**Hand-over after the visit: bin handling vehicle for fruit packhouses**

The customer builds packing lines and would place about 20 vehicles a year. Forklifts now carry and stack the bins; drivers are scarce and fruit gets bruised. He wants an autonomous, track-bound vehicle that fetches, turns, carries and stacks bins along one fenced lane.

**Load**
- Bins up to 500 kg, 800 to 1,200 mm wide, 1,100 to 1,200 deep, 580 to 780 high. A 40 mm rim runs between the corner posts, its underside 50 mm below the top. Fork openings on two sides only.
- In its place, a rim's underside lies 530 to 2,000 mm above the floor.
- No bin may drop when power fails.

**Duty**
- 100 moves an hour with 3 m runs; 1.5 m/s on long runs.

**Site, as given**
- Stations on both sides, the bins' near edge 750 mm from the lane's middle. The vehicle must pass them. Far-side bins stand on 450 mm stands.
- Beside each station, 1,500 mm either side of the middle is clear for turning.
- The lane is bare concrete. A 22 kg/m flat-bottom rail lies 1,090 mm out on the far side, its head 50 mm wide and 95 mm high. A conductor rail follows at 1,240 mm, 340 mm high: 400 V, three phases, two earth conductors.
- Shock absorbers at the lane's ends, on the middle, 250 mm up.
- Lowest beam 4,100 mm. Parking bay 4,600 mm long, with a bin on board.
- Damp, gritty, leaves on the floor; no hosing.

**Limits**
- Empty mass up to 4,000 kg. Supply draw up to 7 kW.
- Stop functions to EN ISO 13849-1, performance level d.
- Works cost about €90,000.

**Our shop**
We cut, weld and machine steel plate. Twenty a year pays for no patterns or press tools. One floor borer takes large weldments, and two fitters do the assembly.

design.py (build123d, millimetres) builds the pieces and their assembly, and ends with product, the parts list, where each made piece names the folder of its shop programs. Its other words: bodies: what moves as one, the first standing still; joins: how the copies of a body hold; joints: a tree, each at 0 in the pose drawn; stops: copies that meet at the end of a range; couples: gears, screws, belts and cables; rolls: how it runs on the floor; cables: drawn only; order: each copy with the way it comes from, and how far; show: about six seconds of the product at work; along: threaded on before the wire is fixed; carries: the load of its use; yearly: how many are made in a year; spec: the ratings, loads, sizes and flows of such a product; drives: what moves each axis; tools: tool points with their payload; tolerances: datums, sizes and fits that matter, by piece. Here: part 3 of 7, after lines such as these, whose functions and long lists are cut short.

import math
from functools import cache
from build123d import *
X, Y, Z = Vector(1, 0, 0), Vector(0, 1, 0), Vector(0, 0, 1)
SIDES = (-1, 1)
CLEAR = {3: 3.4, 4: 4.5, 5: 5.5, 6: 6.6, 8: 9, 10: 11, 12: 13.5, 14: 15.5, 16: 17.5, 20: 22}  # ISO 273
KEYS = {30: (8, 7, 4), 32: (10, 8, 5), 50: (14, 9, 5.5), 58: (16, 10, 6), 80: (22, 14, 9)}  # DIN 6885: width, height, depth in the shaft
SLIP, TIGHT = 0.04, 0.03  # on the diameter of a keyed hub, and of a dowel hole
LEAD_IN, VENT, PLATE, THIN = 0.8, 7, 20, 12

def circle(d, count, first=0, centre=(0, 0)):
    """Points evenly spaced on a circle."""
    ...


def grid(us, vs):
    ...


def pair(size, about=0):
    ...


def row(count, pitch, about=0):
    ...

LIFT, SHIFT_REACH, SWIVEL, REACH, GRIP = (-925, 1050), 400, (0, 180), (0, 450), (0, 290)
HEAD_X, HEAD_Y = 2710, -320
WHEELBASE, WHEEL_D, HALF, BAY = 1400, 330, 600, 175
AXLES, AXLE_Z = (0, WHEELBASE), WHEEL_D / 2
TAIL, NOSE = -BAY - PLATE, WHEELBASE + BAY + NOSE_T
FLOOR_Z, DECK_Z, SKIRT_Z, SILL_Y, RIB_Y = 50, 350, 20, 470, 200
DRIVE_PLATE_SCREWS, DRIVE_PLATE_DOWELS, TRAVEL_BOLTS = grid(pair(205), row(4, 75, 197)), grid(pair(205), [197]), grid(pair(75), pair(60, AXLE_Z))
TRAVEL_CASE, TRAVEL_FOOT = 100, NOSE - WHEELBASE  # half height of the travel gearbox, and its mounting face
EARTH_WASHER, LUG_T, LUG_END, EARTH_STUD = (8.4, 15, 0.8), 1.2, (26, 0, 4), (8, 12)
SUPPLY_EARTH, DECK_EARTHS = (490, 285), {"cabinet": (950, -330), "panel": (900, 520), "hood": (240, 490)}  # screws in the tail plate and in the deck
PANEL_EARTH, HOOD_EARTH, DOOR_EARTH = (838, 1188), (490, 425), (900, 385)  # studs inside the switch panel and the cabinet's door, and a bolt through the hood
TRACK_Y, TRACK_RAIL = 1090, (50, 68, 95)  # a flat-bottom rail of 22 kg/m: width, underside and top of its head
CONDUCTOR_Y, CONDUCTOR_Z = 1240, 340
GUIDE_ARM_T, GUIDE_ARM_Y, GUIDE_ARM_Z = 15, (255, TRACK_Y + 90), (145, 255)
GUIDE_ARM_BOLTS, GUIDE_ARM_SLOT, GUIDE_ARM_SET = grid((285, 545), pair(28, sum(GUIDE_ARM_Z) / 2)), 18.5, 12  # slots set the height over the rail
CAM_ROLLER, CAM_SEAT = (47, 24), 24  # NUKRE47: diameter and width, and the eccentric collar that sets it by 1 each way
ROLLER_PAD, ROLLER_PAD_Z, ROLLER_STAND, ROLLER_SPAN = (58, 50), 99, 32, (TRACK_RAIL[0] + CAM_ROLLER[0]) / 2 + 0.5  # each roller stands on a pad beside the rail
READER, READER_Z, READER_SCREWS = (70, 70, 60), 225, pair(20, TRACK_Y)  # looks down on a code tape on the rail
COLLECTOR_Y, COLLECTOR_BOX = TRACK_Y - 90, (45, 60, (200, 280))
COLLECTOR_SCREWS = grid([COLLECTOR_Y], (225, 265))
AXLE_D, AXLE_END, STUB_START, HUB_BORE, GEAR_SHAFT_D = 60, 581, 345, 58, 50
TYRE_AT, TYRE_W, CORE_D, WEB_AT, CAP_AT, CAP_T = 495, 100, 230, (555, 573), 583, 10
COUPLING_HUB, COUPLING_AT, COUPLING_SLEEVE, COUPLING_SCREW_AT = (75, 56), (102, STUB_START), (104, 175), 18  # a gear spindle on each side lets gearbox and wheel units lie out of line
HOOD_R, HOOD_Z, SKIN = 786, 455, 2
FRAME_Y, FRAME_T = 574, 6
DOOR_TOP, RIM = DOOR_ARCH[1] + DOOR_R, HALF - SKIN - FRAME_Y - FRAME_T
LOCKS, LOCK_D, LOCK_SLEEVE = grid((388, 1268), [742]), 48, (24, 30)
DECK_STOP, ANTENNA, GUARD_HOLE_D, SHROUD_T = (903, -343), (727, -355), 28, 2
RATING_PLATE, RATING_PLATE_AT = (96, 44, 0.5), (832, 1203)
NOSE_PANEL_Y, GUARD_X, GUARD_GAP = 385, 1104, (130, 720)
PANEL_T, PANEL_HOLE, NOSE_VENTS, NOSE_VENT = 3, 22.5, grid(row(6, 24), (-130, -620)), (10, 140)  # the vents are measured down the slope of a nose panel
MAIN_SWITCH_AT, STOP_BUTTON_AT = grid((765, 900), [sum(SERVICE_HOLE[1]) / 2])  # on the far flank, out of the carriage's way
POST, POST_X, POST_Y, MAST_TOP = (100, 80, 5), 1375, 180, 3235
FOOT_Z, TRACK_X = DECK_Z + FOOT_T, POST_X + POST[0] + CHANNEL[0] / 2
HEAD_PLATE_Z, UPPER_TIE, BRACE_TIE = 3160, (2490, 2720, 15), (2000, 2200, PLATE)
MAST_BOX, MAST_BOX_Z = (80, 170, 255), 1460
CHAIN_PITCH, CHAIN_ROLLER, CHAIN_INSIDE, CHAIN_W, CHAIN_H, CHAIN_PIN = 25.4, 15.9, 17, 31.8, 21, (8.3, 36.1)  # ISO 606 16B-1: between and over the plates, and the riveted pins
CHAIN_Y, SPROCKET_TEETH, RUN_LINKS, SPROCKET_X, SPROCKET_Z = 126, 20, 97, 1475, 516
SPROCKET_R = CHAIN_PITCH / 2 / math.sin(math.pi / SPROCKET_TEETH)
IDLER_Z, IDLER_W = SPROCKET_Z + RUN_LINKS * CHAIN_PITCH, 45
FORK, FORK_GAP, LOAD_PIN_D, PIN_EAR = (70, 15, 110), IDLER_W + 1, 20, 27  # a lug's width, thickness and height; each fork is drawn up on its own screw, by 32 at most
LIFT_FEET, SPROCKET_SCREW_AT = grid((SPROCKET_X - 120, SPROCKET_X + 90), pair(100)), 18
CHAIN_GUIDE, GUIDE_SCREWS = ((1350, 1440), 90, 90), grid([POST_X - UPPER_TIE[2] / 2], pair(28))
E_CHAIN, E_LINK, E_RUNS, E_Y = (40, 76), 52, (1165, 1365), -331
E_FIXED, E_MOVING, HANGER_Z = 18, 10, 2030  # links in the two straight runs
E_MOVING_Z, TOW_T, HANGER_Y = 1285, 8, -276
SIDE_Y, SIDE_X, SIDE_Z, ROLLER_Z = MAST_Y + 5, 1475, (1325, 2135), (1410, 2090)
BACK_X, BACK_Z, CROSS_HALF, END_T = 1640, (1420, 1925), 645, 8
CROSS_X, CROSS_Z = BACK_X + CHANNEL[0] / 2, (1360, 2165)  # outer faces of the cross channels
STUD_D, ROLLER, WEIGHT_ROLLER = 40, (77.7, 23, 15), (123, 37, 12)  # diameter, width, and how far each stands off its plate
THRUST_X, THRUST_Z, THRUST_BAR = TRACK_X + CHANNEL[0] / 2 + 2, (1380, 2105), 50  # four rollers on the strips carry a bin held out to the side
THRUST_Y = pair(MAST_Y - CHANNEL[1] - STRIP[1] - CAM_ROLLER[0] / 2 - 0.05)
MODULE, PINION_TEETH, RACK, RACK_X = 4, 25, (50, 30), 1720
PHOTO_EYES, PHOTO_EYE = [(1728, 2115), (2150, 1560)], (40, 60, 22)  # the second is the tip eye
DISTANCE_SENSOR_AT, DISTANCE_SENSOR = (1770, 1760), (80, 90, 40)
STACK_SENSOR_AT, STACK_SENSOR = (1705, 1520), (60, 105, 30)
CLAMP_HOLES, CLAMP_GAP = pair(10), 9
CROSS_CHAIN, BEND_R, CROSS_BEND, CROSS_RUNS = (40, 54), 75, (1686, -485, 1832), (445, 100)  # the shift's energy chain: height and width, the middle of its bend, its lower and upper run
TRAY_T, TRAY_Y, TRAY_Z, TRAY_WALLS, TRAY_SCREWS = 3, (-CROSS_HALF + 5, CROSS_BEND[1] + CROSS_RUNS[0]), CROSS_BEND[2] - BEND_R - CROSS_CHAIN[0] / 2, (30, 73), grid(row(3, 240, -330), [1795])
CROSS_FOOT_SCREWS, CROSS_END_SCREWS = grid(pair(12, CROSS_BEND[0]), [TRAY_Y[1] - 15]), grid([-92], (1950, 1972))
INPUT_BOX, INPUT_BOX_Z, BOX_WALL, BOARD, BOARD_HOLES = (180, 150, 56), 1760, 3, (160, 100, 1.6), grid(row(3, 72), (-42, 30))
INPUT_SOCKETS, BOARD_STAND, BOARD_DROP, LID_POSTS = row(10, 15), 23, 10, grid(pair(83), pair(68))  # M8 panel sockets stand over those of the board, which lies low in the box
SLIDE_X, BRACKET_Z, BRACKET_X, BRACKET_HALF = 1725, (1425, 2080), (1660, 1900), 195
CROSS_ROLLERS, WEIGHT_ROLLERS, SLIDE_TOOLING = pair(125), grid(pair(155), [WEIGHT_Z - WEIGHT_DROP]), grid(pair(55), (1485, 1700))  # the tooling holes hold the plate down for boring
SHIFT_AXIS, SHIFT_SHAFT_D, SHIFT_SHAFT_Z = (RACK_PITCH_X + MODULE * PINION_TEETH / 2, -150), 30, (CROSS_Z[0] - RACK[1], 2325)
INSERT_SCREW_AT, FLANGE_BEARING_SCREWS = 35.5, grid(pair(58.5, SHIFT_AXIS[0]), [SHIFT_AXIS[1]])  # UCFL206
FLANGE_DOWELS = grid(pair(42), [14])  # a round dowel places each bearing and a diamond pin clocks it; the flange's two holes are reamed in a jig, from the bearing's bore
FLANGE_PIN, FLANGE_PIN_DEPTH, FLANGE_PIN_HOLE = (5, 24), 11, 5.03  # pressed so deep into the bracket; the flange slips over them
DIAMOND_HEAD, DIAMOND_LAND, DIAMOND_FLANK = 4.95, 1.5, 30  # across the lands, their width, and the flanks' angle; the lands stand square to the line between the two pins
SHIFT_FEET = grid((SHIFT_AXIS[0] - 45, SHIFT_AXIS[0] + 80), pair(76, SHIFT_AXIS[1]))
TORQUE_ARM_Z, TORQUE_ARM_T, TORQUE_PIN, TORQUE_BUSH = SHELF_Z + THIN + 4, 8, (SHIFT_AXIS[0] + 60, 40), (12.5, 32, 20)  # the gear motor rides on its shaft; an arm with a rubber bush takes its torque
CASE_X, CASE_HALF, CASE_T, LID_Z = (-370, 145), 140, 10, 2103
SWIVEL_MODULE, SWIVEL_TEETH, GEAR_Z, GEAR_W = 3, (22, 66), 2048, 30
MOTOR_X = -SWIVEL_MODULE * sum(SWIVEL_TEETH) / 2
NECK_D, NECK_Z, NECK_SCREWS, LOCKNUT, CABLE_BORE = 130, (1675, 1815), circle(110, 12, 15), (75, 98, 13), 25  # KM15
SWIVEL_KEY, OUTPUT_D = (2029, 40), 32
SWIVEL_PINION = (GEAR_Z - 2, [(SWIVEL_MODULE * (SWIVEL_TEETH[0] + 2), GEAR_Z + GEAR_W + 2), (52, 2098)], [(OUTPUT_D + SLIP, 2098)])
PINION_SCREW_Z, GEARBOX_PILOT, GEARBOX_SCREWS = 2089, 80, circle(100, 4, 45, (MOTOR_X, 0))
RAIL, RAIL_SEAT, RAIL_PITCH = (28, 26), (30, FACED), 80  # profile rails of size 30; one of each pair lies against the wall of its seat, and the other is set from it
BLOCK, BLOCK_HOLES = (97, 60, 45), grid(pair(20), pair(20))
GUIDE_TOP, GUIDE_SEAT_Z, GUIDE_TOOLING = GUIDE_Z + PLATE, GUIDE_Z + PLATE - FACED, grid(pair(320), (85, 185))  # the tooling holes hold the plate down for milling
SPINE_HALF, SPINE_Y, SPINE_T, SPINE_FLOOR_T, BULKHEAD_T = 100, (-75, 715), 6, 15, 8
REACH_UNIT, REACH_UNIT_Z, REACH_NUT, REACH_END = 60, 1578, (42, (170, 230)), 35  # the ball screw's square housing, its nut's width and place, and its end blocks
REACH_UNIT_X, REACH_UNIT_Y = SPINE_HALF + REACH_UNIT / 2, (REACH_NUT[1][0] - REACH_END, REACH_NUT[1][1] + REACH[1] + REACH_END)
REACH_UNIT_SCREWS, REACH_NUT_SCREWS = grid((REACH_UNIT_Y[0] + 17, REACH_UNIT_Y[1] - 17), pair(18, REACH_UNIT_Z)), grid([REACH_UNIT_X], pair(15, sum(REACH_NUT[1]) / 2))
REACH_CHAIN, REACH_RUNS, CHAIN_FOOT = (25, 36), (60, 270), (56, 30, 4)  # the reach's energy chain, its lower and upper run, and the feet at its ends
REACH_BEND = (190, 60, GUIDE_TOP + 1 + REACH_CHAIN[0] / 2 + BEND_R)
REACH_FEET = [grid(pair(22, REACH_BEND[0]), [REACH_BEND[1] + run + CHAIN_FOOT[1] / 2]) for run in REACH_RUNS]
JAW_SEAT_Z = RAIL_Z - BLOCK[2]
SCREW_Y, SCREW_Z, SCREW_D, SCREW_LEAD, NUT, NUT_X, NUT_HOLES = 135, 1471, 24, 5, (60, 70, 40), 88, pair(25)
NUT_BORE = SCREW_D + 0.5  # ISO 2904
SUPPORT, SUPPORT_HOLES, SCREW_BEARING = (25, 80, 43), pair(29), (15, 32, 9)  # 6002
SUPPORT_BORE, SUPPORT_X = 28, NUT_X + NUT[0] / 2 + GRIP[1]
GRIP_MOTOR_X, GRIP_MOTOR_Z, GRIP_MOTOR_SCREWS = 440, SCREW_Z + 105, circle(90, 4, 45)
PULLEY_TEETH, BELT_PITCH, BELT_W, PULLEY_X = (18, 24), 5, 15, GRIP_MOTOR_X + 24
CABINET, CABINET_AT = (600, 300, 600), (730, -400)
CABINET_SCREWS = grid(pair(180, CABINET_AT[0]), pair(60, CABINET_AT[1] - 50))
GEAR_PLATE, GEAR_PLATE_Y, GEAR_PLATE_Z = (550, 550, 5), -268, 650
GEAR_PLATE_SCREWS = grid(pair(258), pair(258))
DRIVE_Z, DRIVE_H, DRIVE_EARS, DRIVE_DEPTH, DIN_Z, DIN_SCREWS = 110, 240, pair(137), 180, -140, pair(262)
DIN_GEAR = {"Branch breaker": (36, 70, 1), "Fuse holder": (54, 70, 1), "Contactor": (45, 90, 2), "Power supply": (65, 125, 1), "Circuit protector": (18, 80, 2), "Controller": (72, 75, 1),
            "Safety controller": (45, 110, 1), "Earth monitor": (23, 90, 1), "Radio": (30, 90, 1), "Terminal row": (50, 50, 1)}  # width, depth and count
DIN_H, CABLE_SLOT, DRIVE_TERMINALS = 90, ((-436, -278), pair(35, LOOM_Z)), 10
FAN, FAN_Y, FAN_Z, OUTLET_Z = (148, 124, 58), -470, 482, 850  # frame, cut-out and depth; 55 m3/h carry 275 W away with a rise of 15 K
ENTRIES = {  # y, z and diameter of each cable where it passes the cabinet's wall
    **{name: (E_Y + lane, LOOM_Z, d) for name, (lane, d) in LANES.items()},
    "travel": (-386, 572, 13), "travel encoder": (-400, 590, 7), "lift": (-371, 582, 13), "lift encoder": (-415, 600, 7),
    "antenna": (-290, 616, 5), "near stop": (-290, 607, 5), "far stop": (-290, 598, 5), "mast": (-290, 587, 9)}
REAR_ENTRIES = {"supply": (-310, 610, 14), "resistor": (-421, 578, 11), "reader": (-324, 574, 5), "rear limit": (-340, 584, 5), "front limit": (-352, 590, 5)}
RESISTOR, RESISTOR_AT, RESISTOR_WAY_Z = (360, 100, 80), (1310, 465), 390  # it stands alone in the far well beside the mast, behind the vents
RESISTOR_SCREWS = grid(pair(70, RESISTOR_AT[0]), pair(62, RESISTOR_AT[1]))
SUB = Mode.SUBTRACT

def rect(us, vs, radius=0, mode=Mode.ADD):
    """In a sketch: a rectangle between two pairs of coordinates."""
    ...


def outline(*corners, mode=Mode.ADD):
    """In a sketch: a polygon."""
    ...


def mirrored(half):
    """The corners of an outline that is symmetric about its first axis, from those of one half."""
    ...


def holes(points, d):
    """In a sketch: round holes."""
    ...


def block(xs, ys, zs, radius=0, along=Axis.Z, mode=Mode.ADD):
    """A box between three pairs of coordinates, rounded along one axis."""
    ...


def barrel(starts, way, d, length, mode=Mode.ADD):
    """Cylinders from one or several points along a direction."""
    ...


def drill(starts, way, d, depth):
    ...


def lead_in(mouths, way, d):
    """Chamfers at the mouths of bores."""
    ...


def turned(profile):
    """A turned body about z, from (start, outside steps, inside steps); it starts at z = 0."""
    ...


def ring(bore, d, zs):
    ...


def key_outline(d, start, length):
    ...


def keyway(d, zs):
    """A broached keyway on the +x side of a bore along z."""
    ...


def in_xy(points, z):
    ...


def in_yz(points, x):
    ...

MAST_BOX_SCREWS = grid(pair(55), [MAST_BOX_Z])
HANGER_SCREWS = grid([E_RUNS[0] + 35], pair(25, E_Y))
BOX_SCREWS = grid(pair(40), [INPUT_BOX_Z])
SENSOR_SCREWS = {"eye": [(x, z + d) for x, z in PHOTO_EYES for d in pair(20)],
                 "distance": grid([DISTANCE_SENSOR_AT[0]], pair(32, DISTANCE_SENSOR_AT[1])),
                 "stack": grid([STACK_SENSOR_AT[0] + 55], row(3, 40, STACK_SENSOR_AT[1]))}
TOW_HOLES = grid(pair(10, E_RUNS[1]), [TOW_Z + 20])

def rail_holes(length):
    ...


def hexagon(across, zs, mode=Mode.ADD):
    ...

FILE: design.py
@cache
def make_ring(bore, d, width):
    """Washers, lip seals and the rings of ball bearings."""
    with BuildPart() as p:
        ring(bore, d, (0, width))
    return p.part


@cache
def make_dowel(d, length):
    with BuildPart() as p:
        barrel((0, 0, 0), Z, d, length)
        chamfer(p.edges().filter_by(GeomType.CIRCLE), d / 10)
    return p.part


@cache
def make_diamond_pin():
    """A round shank, and a head that is relieved to two lands along y."""
    (d, length), slope = FLANGE_PIN, math.tan(math.radians(DIAMOND_FLANK))
    tip = math.sqrt(DIAMOND_HEAD**2 - DIAMOND_LAND**2) / 2 + DIAMOND_LAND / 2 / slope
    with BuildPart() as p:
        barrel((0, 0, 0), Z, d, FLANGE_PIN_DEPTH)
        barrel((0, 0, FLANGE_PIN_DEPTH), Z, DIAMOND_HEAD, length - FLANGE_PIN_DEPTH)
        ends = p.edges().filter_by(GeomType.CIRCLE).group_by(Axis.Z)
        chamfer(ends[0] + ends[-1], d / 10)
        with BuildSketch(Plane.XY.offset(FLANGE_PIN_DEPTH)):
            Circle(d)
            outline((-tip * slope, 0), (0, -tip), (tip * slope, 0), (0, tip), mode=SUB)
        extrude(amount=length - FLANGE_PIN_DEPTH, mode=SUB)
    return p.part


def key_on(d, start, length):
    """A parallel key where it sits in a shaft along z."""
    extrude(key_outline(d, start, length), KEYS[d][1])


@cache
def make_key(d, length):
    with BuildPart() as p:
        key_on(d, 0, length)
    return p.part


def spun(*line):
    revolve(Face(Wire.make_polygon([(r, 0, z) for r, z in line])), Axis.Z)


@cache
def make_cone(bore, d, width, cup):
    """Inner ring and rollers of a tapered roller bearing (ISO 355); the large end lies on z = 0."""
    r, mouth = bore / 2, width - cup
    with BuildPart() as p:
        spun((r, 1), (r + 1, 0), (r + 8, 0), (r + 8, mouth - 2), (d / 2 - 3.04, mouth - 1), (d / 2 - 3.04, mouth), (d / 2 - 7.54, width - 1), (r + 4, width - 1), (r + 4, width), (r + 1, width), (r, width - 1))
    return p.part


@cache
def make_cup(bore, d, width, cup):
    """It is narrower than its cone, and its thick face lies on z = width."""
    mouth = width - cup
    with BuildPart() as p:
        spun((d / 2, mouth + 0.5), (d / 2 - 0.5, mouth), (d / 2 - 3, mouth), (d / 2 - 7.5, width - 1), (d / 2 - 7.5, width), (d / 2 - 1, width), (d / 2, width - 1))
    return p.part


@cache
def make_locknut():
    bore, d, h = LOCKNUT
    with BuildPart() as p:
        ring(bore, d, (0, h))
        with PolarLocations(d / 2, 4):
            Box(7, 8, 2 * h, mode=SUB)
    return p.part


@cache
def make_buffer(d, height, stud):
    with BuildPart() as p:
        spun((0, -stud), (stud / 2, -stud), (stud / 2, 0), (d / 2, 0), (d / 2, 0.7 * height), (d / 2 - 5, height), (0, height))
    return p.part


@cache
def make_grommet(hole, wall, bore):
    r = hole / 2
    with BuildPart() as p:
        spun((bore / 2, 6), (r + 4, 6), (r + 7, 0), (r, 0), (r, -wall), (r + 0.8, -wall), (r - 1, -wall - 3), (bore / 2, -wall - 3))
    return p.part


@cache
def make_slot_grommet(size, wall):
    """An edge guard that lines a slot."""
    w, h = size
    with BuildPart() as p:
        for over, zs in ((4, (0, 2)), (0, (-wall, 0)), (0.8, (-wall - 2, -wall))):
            block(pair(w / 2 + over), pair(h / 2 + over), zs, 15 + over)
        block(pair(w / 2 - 2), pair(h / 2 - 2), (-wall - 2, 2), 13, mode=SUB)
    return p.part


@cache
def make_torque_bush():
    """Rubber between two steel sleeves; the screw clamps the inner one."""
    bore, d, h = TORQUE_BUSH
    with BuildPart() as p:
        spun((bore / 2, 0), (10, 0), (10, 2), (d / 2 - 1, 2), (d / 2, 3), (d / 2, h - 2), (10, h - 2), (10, h), (bore / 2, h))
    return p.part


@cache
def make_tyre():
    r, seat = WHEEL_D / 2, CORE_D / 2 + 0.02
    with BuildPart() as p:
        with BuildSketch(Plane.XZ) as section:
            outline((seat, 0), (r - 30, 0), (r, 7), (r, TYRE_W - 7), (r - 30, TYRE_W), (seat, TYRE_W))
            fillet(section.vertices().group_by(Axis.X)[-1], 8)
        revolve(axis=Axis.Z)
    return p.part


@cache
def make_roller_stud(roller, eccentric=0):
    """The fixed part of a stud roller."""
    _, width, stand = roller
    top = stand + width + 0.4
    with BuildPart() as p:
        spun((0, -18), (STUD_D / 2 - 1, -18), (STUD_D / 2, -17), (STUD_D / 2, 0), (0, 0))
        for d, low, high in ((54, 0, stand), (49.92, stand, top), (60, top, top + 2.6)):
            barrel((eccentric, 0, low), Z, d, high - low)
        drill((0, 0, -18), Z, 12, 26)
    return p.part


@cache
def make_roller_ring(d, width, stand):
    with BuildPart() as p:
        ring(50, d, (stand + 0.2, stand + 0.2 + width))
    return p.part


@cache
def make_guide_stud():
    """NUKRE47, with a hexagon socket in each end; its eccentric collar is drawn on the stud's axis."""
    collar = CAM_SEAT / 2 - 0.01
    with BuildPart() as p:
        spun((0, 40.5), (10, 40.5), (10, 18), (collar, 18), (collar, 0), (18.5, 0), (18.5, -0.6), (14.96, -0.6), (14.96, -25), (18.5, -25), (18.5, -25.6), (0, -25.6))
        hexagon(10, (-25.6, -20), SUB)
        hexagon(10, (35, 40.5), SUB)
    return p.part


@cache
def make_guide_ring():
    with BuildPart() as p:
        ring(30, CAM_ROLLER[0], (-0.8 - CAM_ROLLER[1], -0.8))
    return p.part


@cache
def make_flange_bearing():
    with BuildPart() as p:
        with BuildSketch():
            outline(*mirrored([(-64, 14), (-14, 37), (14, 37), (64, 14)]))
            with Locations(*grid(pair(58.5), [0])):
                Circle(15.5)
            holes(grid(pair(58.5), [0]), 16)
            holes(FLANGE_DOWELS, FLANGE_PIN_HOLE)
        extrude(amount=13)
        barrel((0, 0, 0), Z, 80, 31)
        drill((0, 0, 0), Z, 45.08, 31)
        drill((0, 0, 9.9), Z, 54.08, 14.2)
    return p.part


@cache
def make_bearing_insert():
    with BuildPart() as p:
        ring(SHIFT_SHAFT_D, 45, (2, 40))
        ring(45, 54, (10, 24))
        lead_in([(0, 0, 2)], Z, SHIFT_SHAFT_D)
        lead_in([(0, 0, 40)], -Z, SHIFT_SHAFT_D)
        drill(Z * INSERT_SCREW_AT, Y, 6, SHIFT_SHAFT_D)
    return p.part


# ---- Drives
def servo(plane, size, length, cap):
    """A servo motor along the plane's z: flange, ribbed square stator, and the cap over brake and encoder."""
    for side, start, end, corner in ((size, 0, 16, 0.08), (size - 8, 16, length - cap - 14, 0.2), (size, length - cap - 14, length - cap, 0.15), (size - 14, length - cap, length, 0.35)):
        with BuildSketch(plane.offset(start)) as section:
            RectangleRounded(side, side, corner * side)
        extrude(section.sketch, end - start)
    with BuildSketch(plane.offset(16)) as ribs:
        for u in row(3, size / 6):
            rect(pair(size / 32, u), pair(size / 2))
            rect(pair(size / 2), pair(size / 32, u))
    extrude(ribs.sketch, length - cap - 30)


def plugs(mouths, way):
    """Round keyed connectors, for power and for the encoder, or one for both; the mouths face the way given."""
    for mouth, d in zip(mouths, (32, 24)):
        barrel(mouth, -way, d, 36)


TRAVEL_PLUGS, LIFT_PLUGS = [(-460, 0, 118), (-555, 0, 112)], [(-450, -118, 10), (-535, -112, 10)]
SHIFT_PLUGS, SWIVEL_PLUGS = [(350, 0, -4), (400, 0, 0)], [(-8, -72, 290), (-30, 0, 478)]
REACH_PLUG, GRIP_PLUG = (REACH_UNIT_X, 30, REACH_UNIT_Z + 36), (-170, 0, 42)


def double_output_room():
    """In a gearbox: its two bosses and the room of its output shaft."""
    barrel((0, -95, 0), Y, 130, 190)
    drill((0, -95, 0), Y, GEAR_SHAFT_D + 0.08, 190)
    drill((0, -60.1, 0), Y, 70, 120.2)


@cache
def make_double_output():
    with BuildPart() as p:
        barrel((0, 0, -160), Z, GEAR_SHAFT_D, 320)
        chamfer(p.edges().filter_by(GeomType.CIRCLE), 1)
        barrel((0, 0, -60), Z, 69.9, 120)
        for start in (-156, 100):
            key_on(GEAR_SHAFT_D, start, 56)
    return p.part


TRAVEL_TAPS = [(TRAVEL_FOOT, y, z - AXLE_Z) for y, z in TRAVEL_BOLTS]


@cache
def make_travel_gearmotor():
    with BuildPart() as p:
        block((-170, 110), pair(90), pair(TRAVEL_CASE), 18, Axis.Y)
        block((110, TRAVEL_FOOT - 30), pair(65), pair(80), 10, Axis.X)
        block((TRAVEL_FOOT - 30, TRAVEL_FOOT), pair(100), pair(90), 12, Axis.X)
        servo(Plane((-170, 0, 0), x_dir=Y, z_dir=-X), 180, 420, 90)
        plugs(TRAVEL_PLUGS, Z)
        double_output_room()
        drill(TRAVEL_TAPS, -X, 16, 30)
    return p.part


def coupling_teeth(zs, play=0, mode=Mode.ADD):
    with BuildSketch(Plane.XY.offset(zs[0])) as teeth:
        with PolarLocations(COUPLING_HUB[0] / 2 + 2, 12):
            Rectangle(11 + play, 9 + play)
    extrude(teeth.sketch, zs[1] - zs[0], mode=mode)


@cache
def make_coupling_hub():
    d, length = COUPLING_HUB
    with BuildPart() as p:
        turned((0, [(d, length)], [(GEAR_SHAFT_D, length)]))
        coupling_teeth((length - 17, length - 1))
        keyway(GEAR_SHAFT_D, (0, length))
        drill(Z * COUPLING_SCREW_AT, -X, 8, d)
    return p.part


@cache
def make_coupling_sleeve():
    d, length = COUPLING_SLEEVE
    with BuildPart() as p:
        ring(COUPLING_HUB[0] + 0.4, d, pair(length / 2))
        for s in SIDES:
            coupling_teeth(sorted((s * length / 2, s * (length / 2 - 22))), 0.1, SUB)
    return p.part


@cache
def make_lift_gearmotor():
    foot = FOOT_Z - SPROCKET_Z
    with BuildPart() as p:
        block((-145, 105), pair(82), (foot + 10, 130), 25, Axis.Y)
        block((-145, 112), pair(118), (foot, foot + 25), 12)
        servo(Plane((-145, 0, 10), x_dir=Y, z_dir=-X), 180, 420, 90)
        plugs(LIFT_PLUGS, -Y)
        double_output_room()
        drill([(x - SPROCKET_X, y, foot) for x, y in LIFT_FEET], Z, CLEAR[16], 25)
    return p.part


def sprocket_teeth():
    """ISO 606 16B-1, with a tooth on +x."""
    with BuildSketch() as face:
        Circle(SPROCKET_R + 5.5)
        with PolarLocations(SPROCKET_R, SPROCKET_TEETH, 180 / SPROCKET_TEETH):
            Circle(CHAIN_ROLLER / 2 + 0.1, mode=SUB)
            outline((-3.8, -7), (8, -12.5), (8, 12.5), (-3.8, 7), mode=SUB)
    extrude(face.sketch, 7.5, both=True)


@cache
def make_sprocket():
    with BuildPart() as p:
        sprocket_teeth()
        barrel((0, 0, -28), Z, 80, 56)
        drill((0, 0, -28), Z, GEAR_SHAFT_D, 56)
        keyway(GEAR_SHAFT_D, pair(28))
        drill(Z * SPROCKET_SCREW_AT, -X, 8, GEAR_SHAFT_D)
    return p.part


@cache
def make_idler():
    with BuildPart() as p:
        sprocket_teeth()
        barrel((0, 0, -14), Z, 80, 28)
        drill((0, 0, -14), Z, 36.08, 28)
        drill((0, 0, -8.1), Z, 44.08, 16.2)
    return p.part


@cache
def make_idler_sleeve():
    with BuildPart() as p:
        turned((0, [(36, IDLER_W)], [(LOAD_PIN_D + 0.04, IDLER_W)]))
        ring(36, 44, pair(8, IDLER_W / 2))
    return p.part


@cache
def make_load_pin():
    """It carries an idler and weighs its chain; an ear keeps it from turning."""
    r, length = LOAD_PIN_D / 2 - 0.02, FORK_GAP + 2 * FORK[1] + 2
    with BuildPart() as p:
        spun((0, -length), (r - 1, -length), (r, 1 - length), (r, 0), (15, 0), (15, 26), (6, 26), (6, 36), (0, 36))
        block((0, PIN_EAR + 8), pair(9), (0, 6), 4)
        drill(X * PIN_EAR, Z, CLEAR[6], 6)
    return p.part


@cache
def make_lift_chain():
    """Rollers and pins in two bands of link plates."""
    span = RUN_LINKS * CHAIN_PITCH
    turns = [(k + 0.5) * 2 * math.pi / SPROCKET_TEETH for k in range(SPROCKET_TEETH // 2)]
    rollers = [(s * SPROCKET_R, z) for s in SIDES for z in row(RUN_LINKS, CHAIN_PITCH)] + [(SPROCKET_R * math.cos(a), s * (span / 2 + SPROCKET_R * math.sin(a))) for s in SIDES for a in turns]
    with BuildPart() as p:
        with BuildSketch(Plane.XY.offset(CHAIN_INSIDE / 2), Plane.XY.offset(-CHAIN_W / 2)):
            SlotCenterToCenter(span, 2 * SPROCKET_R + CHAIN_H, rotation=90)
            SlotCenterToCenter(span, 2 * SPROCKET_R - CHAIN_H, rotation=90, mode=SUB)
        extrude(amount=(CHAIN_W - CHAIN_INSIDE) / 2)
        barrel(in_xy(rollers, -CHAIN_INSIDE / 2), Z, CHAIN_ROLLER, CHAIN_INSIDE)
        barrel(in_xy(rollers, -CHAIN_PIN[1] / 2), Z, *CHAIN_PIN)
    return p.part


@cache
def make_shift_gearmotor():
    with BuildPart() as p:
        block((-66, 100), pair(88), (0, 12), 10)
        block((-62, 105), pair(62), (12, 150), 12)
        block((105, 205), pair(52), (33, 137), 20, Axis.X)
        servo(Plane((205, 0, 85), x_dir=Y, z_dir=X), 125, 215, 70)
        plugs(SHIFT_PLUGS, -Z)
        drill((0, 0, 0), Z, 50.08, 150)
        drill((0, 0, 0), Z, 70, 10)
        drill([(x - SHIFT_AXIS[0], y - SHIFT_AXIS[1], 0) for x, y in SHIFT_FEET], Z, CLEAR[8], 12)
    return p.part


@cache
def make_shift_output():
    with BuildPart() as p:
        spun((16, 4), (29, 4), (29, 9.9), (25, 9.9), (25, 150.1), (29, 150.1), (29, 156), (15, 156), (15, 5))
        keyway(SHIFT_SHAFT_D, (4, 156))
    return p.part


@cache
def make_swivel_gearmotor():
    with BuildPart() as p:
        barrel((0, 0, 0), -Z, GEARBOX_PILOT - 0.03, 4)
        block(pair(57.5), pair(57.5), (0, 150), 25)
        block(pair(60), pair(60), (150, 180), 10)
        servo(Plane.XY.offset(180), 120, 290, 95)
        block((55, 85), pair(45), (205, 365), 8, Axis.X)
        plugs(SWIVEL_PLUGS, -X)
        drill((0, 0, -4), Z, OUTPUT_D + 0.08, 64)
        drill((0, 0, 19.9), Z, 52.08, 20.2)
        drill([(x - MOTOR_X, y, 0) for x, y in GEARBOX_SCREWS], Z, 10, 20)
    return p.part


@cache
def make_swivel_output():
    end = SWIVEL_PINION[0] - LID_Z - THIN
    with BuildPart() as p:
        barrel((0, 0, end), Z, OUTPUT_D, 59 - end)
        chamfer(p.edges().sort_by(Axis.Z)[0], 1)
        barrel((0, 0, 20), Z, 52, 20)
        key_on(OUTPUT_D, end + 4, 45)
    return p.part


@cache
def make_reach_unit():
    """Housing, ball screw and motor; the nut meets a buffer in each end block."""
    half, (w, (start, end)) = REACH_UNIT / 2, REACH_NUT
    with BuildPart() as p:
        block(pair(half, REACH_UNIT_X), REACH_UNIT_Y, pair(half, REACH_UNIT_Z), 3, Axis.Y)
        block(pair(w / 2 + 0.5, REACH_UNIT_X), (start, end + REACH[1]), (REACH_UNIT_Z - half, REACH_UNIT_Z + 22), mode=SUB)
        barrel((REACH_UNIT_X, start, REACH_UNIT_Z), Y, 20, end + REACH[1] - start)
        servo(Plane((REACH_UNIT_X, REACH_UNIT_Y[0], REACH_UNIT_Z), x_dir=X, z_dir=-Y), REACH_UNIT - 2, 160, 45)
        plugs([REACH_PLUG], Y)
        drill(in_yz(REACH_UNIT_SCREWS, SPINE_HALF), X, CLEAR[6], REACH_UNIT)
    return p.part


@cache
def make_reach_nut():
    w, ys = REACH_NUT
    with BuildPart() as p:
        block(pair(w / 2, REACH_UNIT_X), ys, (GUIDE_SEAT_Z, REACH_UNIT_Z + 21))
        drill((REACH_UNIT_X, ys[0], REACH_UNIT_Z), Y, 20.1, ys[1] - ys[0])
        drill(in_xy(REACH_NUT_SCREWS, GUIDE_SEAT_Z), Z, 8, 18)
    return p.part


@cache
def make_grip_motor():
    with BuildPart() as p:
        servo(Plane((0, 0, 0), x_dir=Y, z_dir=-X), 80, 205, 55)
        barrel((0, 0, 0), X, 70, 3)
        plugs([GRIP_PLUG], -X)
        drill((3, 0, 0), -X, 14.08, 140)
        drill((-29.9, 0, 0), -X, 44, 90.2)
        drill(in_yz(GRIP_MOTOR_SCREWS, 0), -X, 6, 14)
    return p.part


def flat_end(xs):
    """The flat on a shaft of 14 along x, which the pulley's bore shares."""
    block(xs, pair(8), (6, 8), mode=SUB)


@cache
def make_grip_rotor():
    with BuildPart() as p:
        barrel((36, 0, 0), -X, 14, 170)
        barrel((-30, 0, 0), -X, 43, 90)
        flat_end((10, 36))
    return p.part


def pulley_r(teeth):
    return teeth * BELT_PITCH / 2 / math.pi - 0.57


@cache
def make_pulley(teeth):
    r, w = pulley_r(teeth), BELT_W / 2 + 0.5
    with BuildPart() as p:
        barrel((-w, 0, 0), X, 2 * r, 2 * w)
        drill(in_yz(circle(2 * r - 1, teeth), -w), X, 3, 2 * w)
        barrel([(-w - 1.5, 0, 0), (w, 0, 0)], X, 2 * r + 5, 1.5)
        drill((-w - 1.5, 0, 0), X, 14 + SLIP, 2 * w + 3)
        block(pair(w + 1.5), pair(5), (6 + SLIP, 8))
        drill((0, 0, 0), Z, 5, r)
    return p.part


@cache
def make_grip_belt():
    span, (small, large) = GRIP_MOTOR_Z - SCREW_Z, map(pulley_r, PULLEY_TEETH)
    lean = (large - small) / span
    with BuildPart() as p:
        with BuildSketch(Plane.YZ):
            for off, mode in ((1.8, Mode.ADD), (0, SUB)):
                ends = [(0, large + off), (span, small + off)]
                for z, r in ends:
                    with Locations((0, z)):
                        Circle(r, mode=mode)
                outline(*[(s * r * math.sqrt(1 - lean**2), z + r * lean) for s in SIDES for z, r in ends[::s]], mode=mode)
        extrude(amount=BELT_W / 2, both=True)
    return p.part


@cache
def make_lead_screw():
    with BuildPart() as p:
        barrel((-SUPPORT_X + 4, 0, 0), X, SCREW_D, 2 * SUPPORT_X - 8)
        barrel((-SUPPORT_X, 0, 0), X, 19, 2 * SUPPORT_X)
        barrel((-SUPPORT_X - 12, 0, 0), X, SCREW_BEARING[0], 2 * SUPPORT_X + 24)
        barrel((0, 0, 0), X, 14, PULLEY_X + 12)
        flat_end((PULLEY_X - 14, PULLEY_X + 12))
    return p.part


@cache
def make_lead_nut():
    low = JAW_SEAT_Z - SCREW_Z
    with BuildPart() as p:
        block(pair(NUT[0] / 2), pair(NUT[1] / 2), (low, low + NUT[2]))
        drill((-NUT[0] / 2, 0, 0), X, NUT_BORE, NUT[0])
        drill(in_xy(grid([0], NUT_HOLES), low), Z, 8, 16)
    return p.part


def rail_section(play=0, mode=Mode.ADD):
    w, h = RAIL[0] / 2 + play, RAIL[1] + play
    outline(*[(y, -z) for z, y in mirrored([(0, w), (7, w), (11, w - 3), (15, w - 3), (19, w), (h, w)])], mode=mode)


@cache
def make_rail(length):
    screws = grid(rail_holes(length), [0])
    with BuildPart() as p:
        with BuildSketch(Plane.YZ):
            rail_section()
        extrude(amount=length / 2, both=True)
        drill(in_xy(screws, 0), -Z, CLEAR[8], RAIL[1])
        drill(in_xy(screws, -RAIL[1]), Z, 14, 12)
    return p.part


@cache
def make_rail_block():
    with BuildPart() as p:
        with BuildSketch(Plane.YZ):
            rect(pair(BLOCK[1] / 2), (-BLOCK[2], -6))
            rail_section(0.03, SUB)
        extrude(amount=BLOCK[0] / 2, both=True)
        drill(in_xy(BLOCK_HOLES, -BLOCK[2]), Z, 8, 12)
    return p.part


def chain_run(links):
    (h, w), length = E_CHAIN, links * E_LINK
    block(pair(h / 2), pair(w / 2), (0, length))
    block(pair(h / 2 - 4), pair(w / 2 - 7), (0, length), mode=SUB)
    with Locations(*[(0, 0, (k + 0.5) * E_LINK) for k in range(links)]):
        Box(h, w - 14, E_LINK - 20, mode=SUB)
    with Locations(*[(s * h / 2, y, k * E_LINK) for k in range(1, links) for s in SIDES for y in pair(w / 2)]):
        Box(24, 5, 8, mode=SUB)


@cache
def make_fixed_run():
    top = E_FIXED * E_LINK
    with BuildPart() as p:
        chain_run(E_FIXED)
        block((E_CHAIN[0] / 2, 48), pair(E_CHAIN[1] / 2), (top - 10, top))
        drill([(x - E_RUNS[0], y - E_Y, top) for x, y in HANGER_SCREWS], -Z, 8, 10)
    return p.part


@cache
def make_moving_run():
    top, w = E_MOVING * E_LINK, E_CHAIN[1] / 2
    with BuildPart() as p:
        chain_run(E_MOVING)
        for s in SIDES:
            block(pair(E_CHAIN[0] / 2), (s * (w - 7), s * w), (top, top + 40), 6, Axis.Y)
        drill([(x - E_RUNS[1], w, z - E_MOVING_Z) for x, z in TOW_HOLES], -Y, 6, 7)
    return p.part


def chain_links(size, lower, upper, bend=True):
    """About the middle of its bend: side bands and cross bars. The runs reach along +y, each between two places."""
    (h, w), side, bar = size, size[1] / 7, size[0] / 10
    runs = [(ys, s * BEND_R) for ys, s in zip((lower, upper), SIDES) if ys]
    with BuildSketch(Plane.YZ.offset(-w / 2), Plane.YZ.offset(w / 2 - side)) as bands:
        if bend:
            Circle(BEND_R + h / 2)
            Circle(BEND_R - h / 2, mode=SUB)
            rect((0, 2 * BEND_R), pair(2 * BEND_R), mode=SUB)
        for ys, z in runs:
            rect(ys, pair(h / 2, z))
    extrude(bands.sketch, side, dir=X)
    places = [Pos(0, y, z) for (a, b), z in runs for y in row(round((b - a) / h), h, (a + b) / 2)] + [Rot(turn, 0, 0) * Pos(0, 0, BEND_R) for turn in row(6, 30, 90) if bend]
    with Locations(*[at * Pos(0, 0, z) for at in places for z in pair(h / 2 - bar)]):
        Box(w - side, h / 3, bar)


def chain_foot(n):
    """The steel foot at one end of the reach's chain."""
    (w, length, t), start, z = CHAIN_FOOT, REACH_RUNS[n], SIDES[n] * BEND_R - REACH_CHAIN[0] / 2 - 1
    block(pair(w / 2), (start - 10, start + length), (z, z + t))
    drill([(x - REACH_BEND[0], y - REACH_BEND[1], z) for x, y in REACH_FEET[n]], Z, CLEAR[5], t)


@cache
def make_reach_chain():
    with BuildPart() as p:
        chain_links(REACH_CHAIN, None, (0, REACH_RUNS[1]))
        chain_foot(1)
    return p.part


@cache
def make_reach_chain_end():
    with BuildPart() as p:
        chain_links(REACH_CHAIN, (1, REACH_RUNS[0]), None, False)
        chain_foot(0)
    return p.part


CROSS_FOOT_TAPS = [(x - CROSS_BEND[0], y - CROSS_BEND[1], TRAY_Z - CROSS_BEND[2]) for x, y in CROSS_FOOT_SCREWS]


@cache
def make_shift_chain():
    low = TRAY_Z - CROSS_BEND[2]
    with BuildPart() as p:
        chain_links(CROSS_CHAIN, *[(0, run) for run in CROSS_RUNS])
        block(pair(CROSS_CHAIN[1] / 2), (CROSS_RUNS[0] - 30, CROSS_RUNS[0]), (low, low + 7))
        drill(CROSS_FOOT_TAPS, Z, 5, 7)
    return p.part


@cache
def make_shift_chain_end():
    """The steel bracket at the chain's moving end, on the back of the slide plate."""
    (h, w), (x, y, z) = CROSS_CHAIN, CROSS_BEND
    end, top = y + CROSS_RUNS[1] - HEAD_Y, z + BEND_R + h / 2 + 0.5
    with BuildPart() as p:
        block((x - w / 2 - 4, SLIDE_X), (end - 40, end), (top - h + 4, top + 4))
        block(pair(w / 2 + 0.5, x), (end - 40, end), (top - h, top), mode=SUB)
        block((SLIDE_X - 6, SLIDE_X), (end - 40, end), (top, CROSS_END_SCREWS[-1][1] + 12))
        drill(in_yz(CROSS_END_SCREWS, SLIDE_X), -X, CLEAR[6], 6)
    return p.part


# ---- Sensors, signals and control gear; each stands on z = 0, but the code reader on x = 0
def sensor(size, screws, lens, sideways=False):
    """A block sensor with its plug on the -y side; it looks along z, or sideways along x."""
    w, h, t = size
    block(pair(w / 2), pair(h / 2), (0, t), 5)
    barrel(*(((w / 2, 0, t / 2), X) if sideways else ((0, 0, t), Z)), lens, 2)
    barrel((0, -h / 2, t / 2), -Y, 12, 10)
    if screws:
        drill(in_xy(screws, 0), Z, CLEAR[5], t)


LIMIT_SWITCH, LIMIT_SEAT = (60, 46, 20), 14


@cache
def make_bin_sensor():
    with BuildPart() as p:
        sensor(PHOTO_EYE, grid([0], pair(20)), 16, True)
    return p.part


@cache
def make_photo_eye():
    with BuildPart() as p:
        sensor(PHOTO_EYE, grid([0], pair(20)), 22)
    return p.part


@cache
def make_distance_sensor():
    with BuildPart() as p:
        sensor(DISTANCE_SENSOR, grid([0], pair(32)), 44)
    return p.part


@cache
def make_stack_sensor():
    screws = [(x - STACK_SENSOR_AT[0], z - STACK_SENSOR_AT[1]) for x, z in SENSOR_SCREWS["stack"]]
    with BuildPart() as p:
        sensor(STACK_SENSOR, [], 36)
        block((25, 70), pair(52), (0, 10), 5)
        drill(in_xy(screws, 0), Z, CLEAR[8], 10)
    return p.part


@cache
def make_limit_switch():
    with BuildPart() as p:
        sensor(LIMIT_SWITCH, grid(pair(20), [0]), 16, True)
        drill(in_xy(grid(pair(20), [0]), LIMIT_SEAT), Z, 10, LIMIT_SWITCH[2])
    return p.part


READER_TAPS = [(0, y - TRACK_Y, 0) for y in READER_SCREWS]


@cache
def make_code_reader():
    w, d, h = READER
    with BuildPart() as p:
        block((0, w), pair(d / 2), pair(h / 2), 5, Axis.X)
        barrel((w / 2, 0, -h / 2), -Z, 36, 2)
        barrel((w / 2, 0, h / 2), Z, 12, 12)
        drill(READER_TAPS, X, 6, 12)
    return p.part


@cache
def make_barrel(d, length):
    """Threaded switches and weld studs."""
    with BuildPart() as p:
        barrel((0, 0, 0), Z, d, length)
    return p.part


@cache
def make_splitter():
    with BuildPart() as p:
        block(pair(45), pair(20), (0, 20), 6)
        barrel(in_xy(grid(row(3, 18), [0]), 20), Z, 12, 10)
        drill(in_xy(grid(pair(35), [0]), 0), Z, CLEAR[5], 20)
    return p.part


@cache
def make_stop_button():
    with BuildPart() as p:
        spun((0, -45), (11, -45), (11, 0), (16, 0), (16, 10), (10, 10), (10, 18), (20, 20), (20, 28), (12, 33), (0, 34))
    return p.part


@cache
def make_stop_shroud():
    with BuildPart() as p:
        spun((PANEL_HOLE / 2, 0), (42, 0), (42, 8), (31, 24), (28, 24), (28, SHROUD_T), (PANEL_HOLE / 2, SHROUD_T))
    return p.part


@cache
def make_rating_plate():
    with BuildPart() as p:
        with BuildSketch():
            RectangleRounded(*RATING_PLATE[:2], 3)
        extrude(amount=RATING_PLATE[2])
    return p.part


@cache
def make_grease_nipple():
    with BuildPart() as p:
        spun((0, -8), (4, -8), (4, 0), (2.4, 0), (2.4, 6), (3.25, 7.5), (2, 10), (0, 10))
        hexagon(9, (0, 3))
    return p.part


SWITCH_DEPTH = 75


@cache
def make_main_switch():
    with BuildPart() as p:
        block(pair(28), pair(28), (-SWITCH_DEPTH, -PANEL_T), 4)
        barrel((0, 0, -PANEL_T), Z, 22, PANEL_T + 10)
    return p.part


@cache
def make_main_switch_handle():
    with BuildPart() as p:
        block(pair(33), pair(33), (0, 8), 5)
        barrel((0, 0, 0), Z, 56, 18)
        block(pair(6), pair(28), (18, 34), 4)
        drill((0, 0, 0), Z, 22, 12)
    return p.part


@cache
def make_cable_clamp():
    with BuildPart() as p:
        block(pair(10), pair(20), (0, 20), 3)
        block((0, 90), pair(10), (CLAMP_GAP, 20), 3)
        drill(in_xy(grid([0], CLAMP_HOLES), 0), Z, CLEAR[5], 20)
    return p.part


@cache
def make_lead_clip():
    with BuildPart() as p:
        block(pair(16), pair(7), (0, 16), 3)
        drill((0, -7, PHOTO_EYE[2] / 2), Y, 5, 14)
        drill(in_xy(grid(CLAMP_HOLES, [0]), 0), Z, CLEAR[5], 16)
    return p.part


@cache
def make_earth_lug():
    with BuildPart() as p:
        ring(*EARTH_WASHER[:2], (0, LUG_T))
        block((6, 16), pair(4), (0, LUG_T))
        block((14, LUG_END[0]), pair(4), (0, 8), 3, Axis.X)
    return p.part


@cache
def make_door_lock():
    with BuildPart() as p:
        spun((0, -RIM - SKIN - 10), (4, -RIM - SKIN - 10), (4, 0), (LOCK_D / 2, 0), (LOCK_D / 2, 4), (LOCK_D / 2 - 6, 9), (0, 9))
        hexagon(8, (2, 9), SUB)
    return p.part


TOWER = (45, 90, 110)  # base, amber lamp, sounder


@cache
def make_tower_base():
    with BuildPart() as p:
        spun((0, -16), (5, -16), (5, 0), (28, 0), (28, 10), (22, 20), (22, TOWER[0]), (0, TOWER[0]))
    return p.part


@cache
def make_tower_lamp():
    with BuildPart() as p:
        barrel((0, 0, 0), Z, 54, TOWER[1])
        chamfer(p.edges().filter_by(GeomType.CIRCLE), 4)
    return p.part


@cache
def make_tower_sounder():
    with BuildPart() as p:
        spun((0, 0), (18, 0), (18, 60), (22, 64), (22, TOWER[2] - 6), (16, TOWER[2]), (0, TOWER[2]))
    return p.part


@cache
def make_antenna():
    with BuildPart() as p:
        spun((0, -16), (8, -16), (8, 0), (28, 0), (28, 6), (22, 11), (0, 11))
    return p.part

@cache
def make_collector():
    """A terminal box, a sprung arm and five shoes, two of them for the earth; they reach into the conductor rail."""
    depth, w, zs = COLLECTOR_BOX
    with BuildPart() as p:
        block((0, depth), pair(w / 2, COLLECTOR_Y), zs, 6, Axis.X)
        block((8, 38), pair(15, COLLECTOR_Y), (zs[1], CONDUCTOR_Z), 4)
        block((8, 38), (COLLECTOR_Y - 15, CONDUCTOR_Y - 50), pair(15, CONDUCTOR_Z), 4, Axis.Y)
        block((-2, 48), (CONDUCTOR_Y - 50, CONDUCTOR_Y - 25), pair(40, CONDUCTOR_Z), 4, Axis.Y)
        for z in row(5, 14, CONDUCTOR_Z):
            block((-17, 63), (CONDUCTOR_Y - 25, CONDUCTOR_Y), pair(2, z))
        drill(in_yz(COLLECTOR_SCREWS, 0), X, 10, 18)
    return p.part


GLANDS = row(6, 26)


@cache
def make_mast_box():
    t, w, h = MAST_BOX
    with BuildPart() as p:
        block(pair(w / 2 - 2), pair(h / 2 - 2), (0, t - 14), 8)
        block(pair(w / 2), pair(h / 2), (t - 14, t), 10)
        block(pair(w / 2 - 5), pair(h / 2 - 5), (16, t - 3), 5, mode=SUB)
        barrel([(x, -h / 2 + 2, 40) for x in GLANDS], -Y, 20, 22)
        drill([(y, 0, 0) for y, _ in MAST_BOX_SCREWS], Z, 8, 14)
    return p.part


SOCKET_Z = BOARD_STAND + BOARD[2] + 3


BOARD_POSTS = [(x, y - BOARD_DROP) for x, y in BOARD_HOLES]


@cache
def make_input_box():
    """Its M8 sockets are pressed into the wall, and come with short leads and plugs for the board."""
    w, h, t = INPUT_BOX
    with BuildPart() as p:
        block(pair(w / 2), pair(h / 2), (0, t), 6)
        block(pair(w / 2 - BOX_WALL), pair(h / 2 - BOX_WALL), (BOX_WALL, t), 3, mode=SUB)
        barrel(in_xy(LID_POSTS, 0), Z, 11, t)
        barrel(in_xy(BOARD_POSTS, 0), Z, 7, BOARD_STAND)
        barrel([(x, h / 2 + 8, SOCKET_Z) for x in INPUT_SOCKETS], -Y, 9, 14)
        drill(in_xy(LID_POSTS, t), -Z, 4, 12)
        drill(in_xy(BOARD_POSTS, BOARD_STAND), -Z, 3, 10)
        drill([(y, 0, 0) for y, _ in BOX_SCREWS], Z, CLEAR[5], BOX_WALL)
    return p.part


@cache
def make_input_box_lid():
    with BuildPart() as p:
        with BuildSketch():
            RectangleRounded(*INPUT_BOX[:2], 6)
            holes(LID_POSTS, CLEAR[4])
        extrude(amount=BOX_WALL)
    return p.part


@cache
def make_cabinet():
    (w, d, h), (x, y) = CABINET, CABINET_AT
    bosses = [(u, d / 2 - 1, GEAR_PLATE_Z - DECK_Z + v) for u, v in GEAR_PLATE_SCREWS]
    stand = y + d / 2 - 1 - GEAR_PLATE_Y
    with BuildPart() as p:
        block(pair(w / 2), pair(d / 2), (0, h))
        block(pair(w / 2 - SKIN), (-d / 2, d / 2 - SKIN), (SKIN, h - SKIN), mode=SUB)
        barrel(bosses, -Y, 16, stand)
        drill([(u, v - stand, z) for u, v, z in bosses], Y, 8, 15)
        drill([(u - x, v - y, 0) for u, v in [*CABINET_SCREWS, DECK_EARTHS["cabinet"]]], Z, CLEAR[8] + 1, SKIN)
        for s, vent in zip(SIDES, (OUTLET_Z, FAN_Z)):
            wall = (s * (w / 2 - SKIN), s * w / 2)
            block(wall, [v - y for v in CABLE_SLOT[0]], [z - DECK_Z for z in CABLE_SLOT[1]], 12, Axis.X, SUB)
            block(wall, pair(FAN[1] / 2, FAN_Y - y), pair(FAN[1] / 2, vent - DECK_Z), mode=SUB)
    return p.part


def cable_entry(s, cables):
    """A rubber plate that snaps into a slot of the cabinet's wall and is pierced for each cable; s is the way out along x."""
    with BuildPart() as p:
        for xs, over in (((0, 3), 3), ((-SKIN, 0), 0), ((-SKIN - 2, -SKIN), 0.8)):
            block([s * x for x in xs], *[(low - over, high + over) for low, high in CABLE_SLOT], 12 + over, Axis.X)
        for y, z, d in cables.values():
            drill((-10, y, z), X, d, 20)
    return p.part


@cache
def make_cable_entry():
    return cable_entry(1, ENTRIES)


@cache
def make_supply_entry():
    return cable_entry(-1, REAR_ENTRIES)


def louvre(depth):
    """A grille with its filter mat; four catches snap behind the cabinet's wall."""
    frame, cut = FAN[0] / 2, FAN[1] / 2 - 0.2
    with BuildPart() as p:
        block(pair(frame), pair(frame), (0, 10), 4)
        block(pair(cut), pair(cut), (-depth, 0))
        for at in pair(35):
            block(pair(cut + 0.8), pair(6, at), (-SKIN - 3, -SKIN))
        drill((0, 0, 4), -Z, 114, depth + 4)
        for y in row(7, 15):
            block(pair(55), pair(3, y), (4, 10), mode=SUB)
    return p.part


@cache
def make_filter_fan():
    return louvre(FAN[2])


@cache
def make_outlet_filter():
    return louvre(18)


DOOR_STUD = (DOOR_EARTH[0] - CABINET_AT[0], -CABINET[1] / 2 - 16 + SKIN, DOOR_EARTH[1] - DECK_Z)


@cache
def make_cabinet_door():
    w, d, h = CABINET
    with BuildPart() as p:
        block(pair(w / 2), (-d / 2 - 16, -d / 2), (0, h))
        block(pair(w / 2 - SKIN), (-d / 2 - 16 + SKIN, -d / 2), (SKIN, h - SKIN), mode=SUB)
        barrel([(w / 2 - 40, -d / 2 - 16, z) for z in pair(180, h / 2)], -Y, 28, 4)
        barrel(DOOR_STUD, Y, *EARTH_STUD)
    return p.part


@cache
def make_servo_drive(width):
    with BuildPart() as p:
        block(pair(width / 2), pair(DRIVE_EARS[1] + 8), (0, 3), 4)
        block(pair(width / 2), pair(DRIVE_H / 2), (3, DRIVE_DEPTH), 4, Axis.X)
        block(pair(width / 2 - 8), (-DRIVE_H / 2 - DRIVE_TERMINALS, -DRIVE_H / 2), (16, DRIVE_DEPTH - 20))  # motor, brake and encoder plugs
        for y in (-80, -20, 50):
            block(pair(10), pair(22, y), (DRIVE_DEPTH, DRIVE_DEPTH + 12))
        drill(in_xy(grid([0], DRIVE_EARS), 0), Z, CLEAR[5], 3)
    return p.part


@cache
def make_din_rail():
    """EN 60715 TH35-7.5."""
    with BuildPart() as p:
        with BuildSketch(Plane.YZ):
            outline(*[(y, z) for z, y in mirrored([(0, 13.5), (6.5, 13.5), (6.5, 17.5), (7.5, 17.5), (7.5, 12.5), (1, 12.5)])])
        extrude(amount=GEAR_PLATE[0] / 2, both=True)
        drill(in_xy(grid(DIN_SCREWS, [0]), 0), Z, CLEAR[5], 1)
    return p.part


@cache
def make_din_device(name):
    w, depth, _ = DIN_GEAR[name]
    with BuildPart() as p:
        block(pair(w / 2), pair(DIN_H / 2), (2.5, depth - 18))
        block(pair(w / 2), pair(22.5), (depth - 18, depth))
        block(pair(w / 2), pair(17.5), (6.5, 7.5), mode=SUB)
        block(pair(w / 2), pair(16.9), (0, 6.5), mode=SUB)  # clips behind the rail's flanges
    return p.part


@cache
def make_resistor():
    w, d, h = RESISTOR
    with BuildPart() as p:
        block(pair(85), pair(d / 2 + 22), (0, 3))
        block(pair(w / 2), pair(d / 2), (3, h - 20))
        with Locations(*[(0, y, h - 10) for y in row(6, 19)]):
            Box(w, 4, 20)
        drill([(x - RESISTOR_AT[0], y - RESISTOR_AT[1], 0) for x, y in RESISTOR_SCREWS], Z, CLEAR[8], 3)
    return p.part


# ---- Where every copy stands. Near side comes before far side, rear before front.
def on(point, z=Z, x=None):
    """A place whose z axis points along z; a screw's head points that way."""
    return Location(Plane(point, x_dir=x or (X if abs(Vector(z).X) < 0.5 else Y), z_dir=z))


def heads(points, way, frame=Location()):
    return [frame * on(p, way) for p in points]


def both(y, x=0, z=0):
    return [Pos(x, s * y, z) for s in SIDES]


def wheels(z, flipped=False):
    """The same place in each of the four wheel units."""
    return [on((x, s * z, AXLE_Z), Y * (-s if flipped else s)) for s in SIDES for x in AXLES]


def outside(point, flipped=False):
    """On the outer face of both end plates."""
    return [on((point[0], s * (CROSS_HALF + END_T), point[1]), Y * s, X * (-s if not flipped else s)) for s in SIDES]


def end_screws(points, stand):
    return [on((x, s * (CROSS_HALF + END_T + stand), z), Y * s) for s in SIDES for x, z in points]


PANEL_Y, COVER_Y = (FRAME_Y + NOSE_PANEL_Y) / 2, FRAME_Y + FRAME_T + PANEL_T
FLANK = [on((x, COVER_Y, z), Y) for x, z in (MAIN_SWITCH_AT, STOP_BUTTON_AT)]
SCRAPERS = [Pos(WHEELBASE / 2 + end * (WHEELBASE / 2 + BAY), s * (TYRE_AT + TYRE_W / 2), 0) * Rot(0, 0, 90 - 90 * end) for s in SIDES for end in SIDES]
ARM_FACES, ARM_BACKS = (TAIL, NOSE), (TAIL - GUIDE_ARM_T, NOSE + GUIDE_ARM_T)
ARM_BOLTS = [on((x, y, z), X * s) for s, x in zip(SIDES, ARM_BACKS) for y, z in GUIDE_ARM_BOLTS]
COUPLING_HUBS = wheels(COUPLING_AT[0])[1::2] + wheels(COUPLING_AT[1], True)[1::2]
FORKS = both(CHAIN_Y, SPROCKET_X, IDLER_Z)
LOAD_PINS = [at * on(-Y * s * (FORK_GAP / 2 + FORK[1]), -Y * s, Z) for at, s in zip(FORKS, SIDES)]
MAST_MIDDLE = (FOOT_Z + MAST_TOP) / 2
CAM_STUDS = heads(in_xy(grid((TAIL + ROLLER_STAND, NOSE - ROLLER_STAND), pair(ROLLER_SPAN, TRACK_Y)), ROLLER_PAD_Z), Z) + heads([(THRUST_X, y, z) for y in THRUST_Y for z in THRUST_Z], X)
EARTH_SCREWS = [on((TAIL, *SUPPLY_EARTH), -X, Y), *[on((*at, DECK_Z + SKIN * (name == "cabinet")), Z, -X) for name, at in DECK_EARTHS.items()]]
EARTH_STUDS = [on((PANEL_EARTH[0], COVER_Y - PANEL_T, PANEL_EARTH[1]), -Y, -Z), on((TAIL, *HOOD_EARTH), X, -Z), Pos(*CABINET_AT, DECK_Z) * on(DOOR_STUD, Y)]
EARTHS = EARTH_SCREWS + EARTH_STUDS
CABINET_X, GUIDE_UNDERSIDE = pair(CABINET[0] / 2, CABINET_AT[0]), UPPER_TIE[0] - CHAIN_GUIDE[2]
GUIDE_HOLES = heads([(x, s * CHAIN_Y + y, GUIDE_UNDERSIDE) for s in SIDES for x, y in GUIDE_SCREWS], -Z)
SLIDE, HEAD = Pos(0, HEAD_Y, 0), Pos(HEAD_X, HEAD_Y, 0)
SHAFT = SLIDE * Pos(*SHIFT_AXIS)
PINION = HEAD * Pos(MOTOR_X, 0, 0) * Rot(0, 0, 180 / SWIVEL_TEETH[0])
BOX = on((BACK_X, 0, INPUT_BOX_Z), -X, -Y)
GEAR = on((CABINET_AT[0], GEAR_PLATE_Y - GEAR_PLATE[2], GEAR_PLATE_Z), -Y)
MAST_ROLLERS = [on((TRACK_X, s * SIDE_Y, z), -Y * s, X * way) for s in SIDES for z, way in zip(ROLLER_Z, SIDES)]
CROSS_STUDS = [SLIDE * on((CROSS_X, y, z), Z * s, X * s) for z, s in zip((BRACKET_Z[0], BRACKET_Z[1] + PLATE), SIDES) for y in CROSS_ROLLERS]
WEIGHT_STUDS = [SLIDE * on((SLIDE_X, y, z), -X) for y, z in WEIGHT_ROLLERS]
STUDS = MAST_ROLLERS + CROSS_STUDS + WEIGHT_STUDS
FLANGES = [SHAFT * on((0, 0, BRACKET_Z[0] + PLATE)), SHAFT * on((0, 0, BRACKET_Z[1]), -Z, -X)]
SHIFT_PINIONS = [SHAFT * on((0, 0, SHIFT_SHAFT_Z[0])), SHAFT * on((0, 0, CROSS_Z[1] + RACK[1]), -Z)]
SUPPORTS = [HEAD * Pos(s * SUPPORT_X, SCREW_Y, SCREW_Z) * Rot(0, 0, 90 - 90 * s) for s in SIDES]
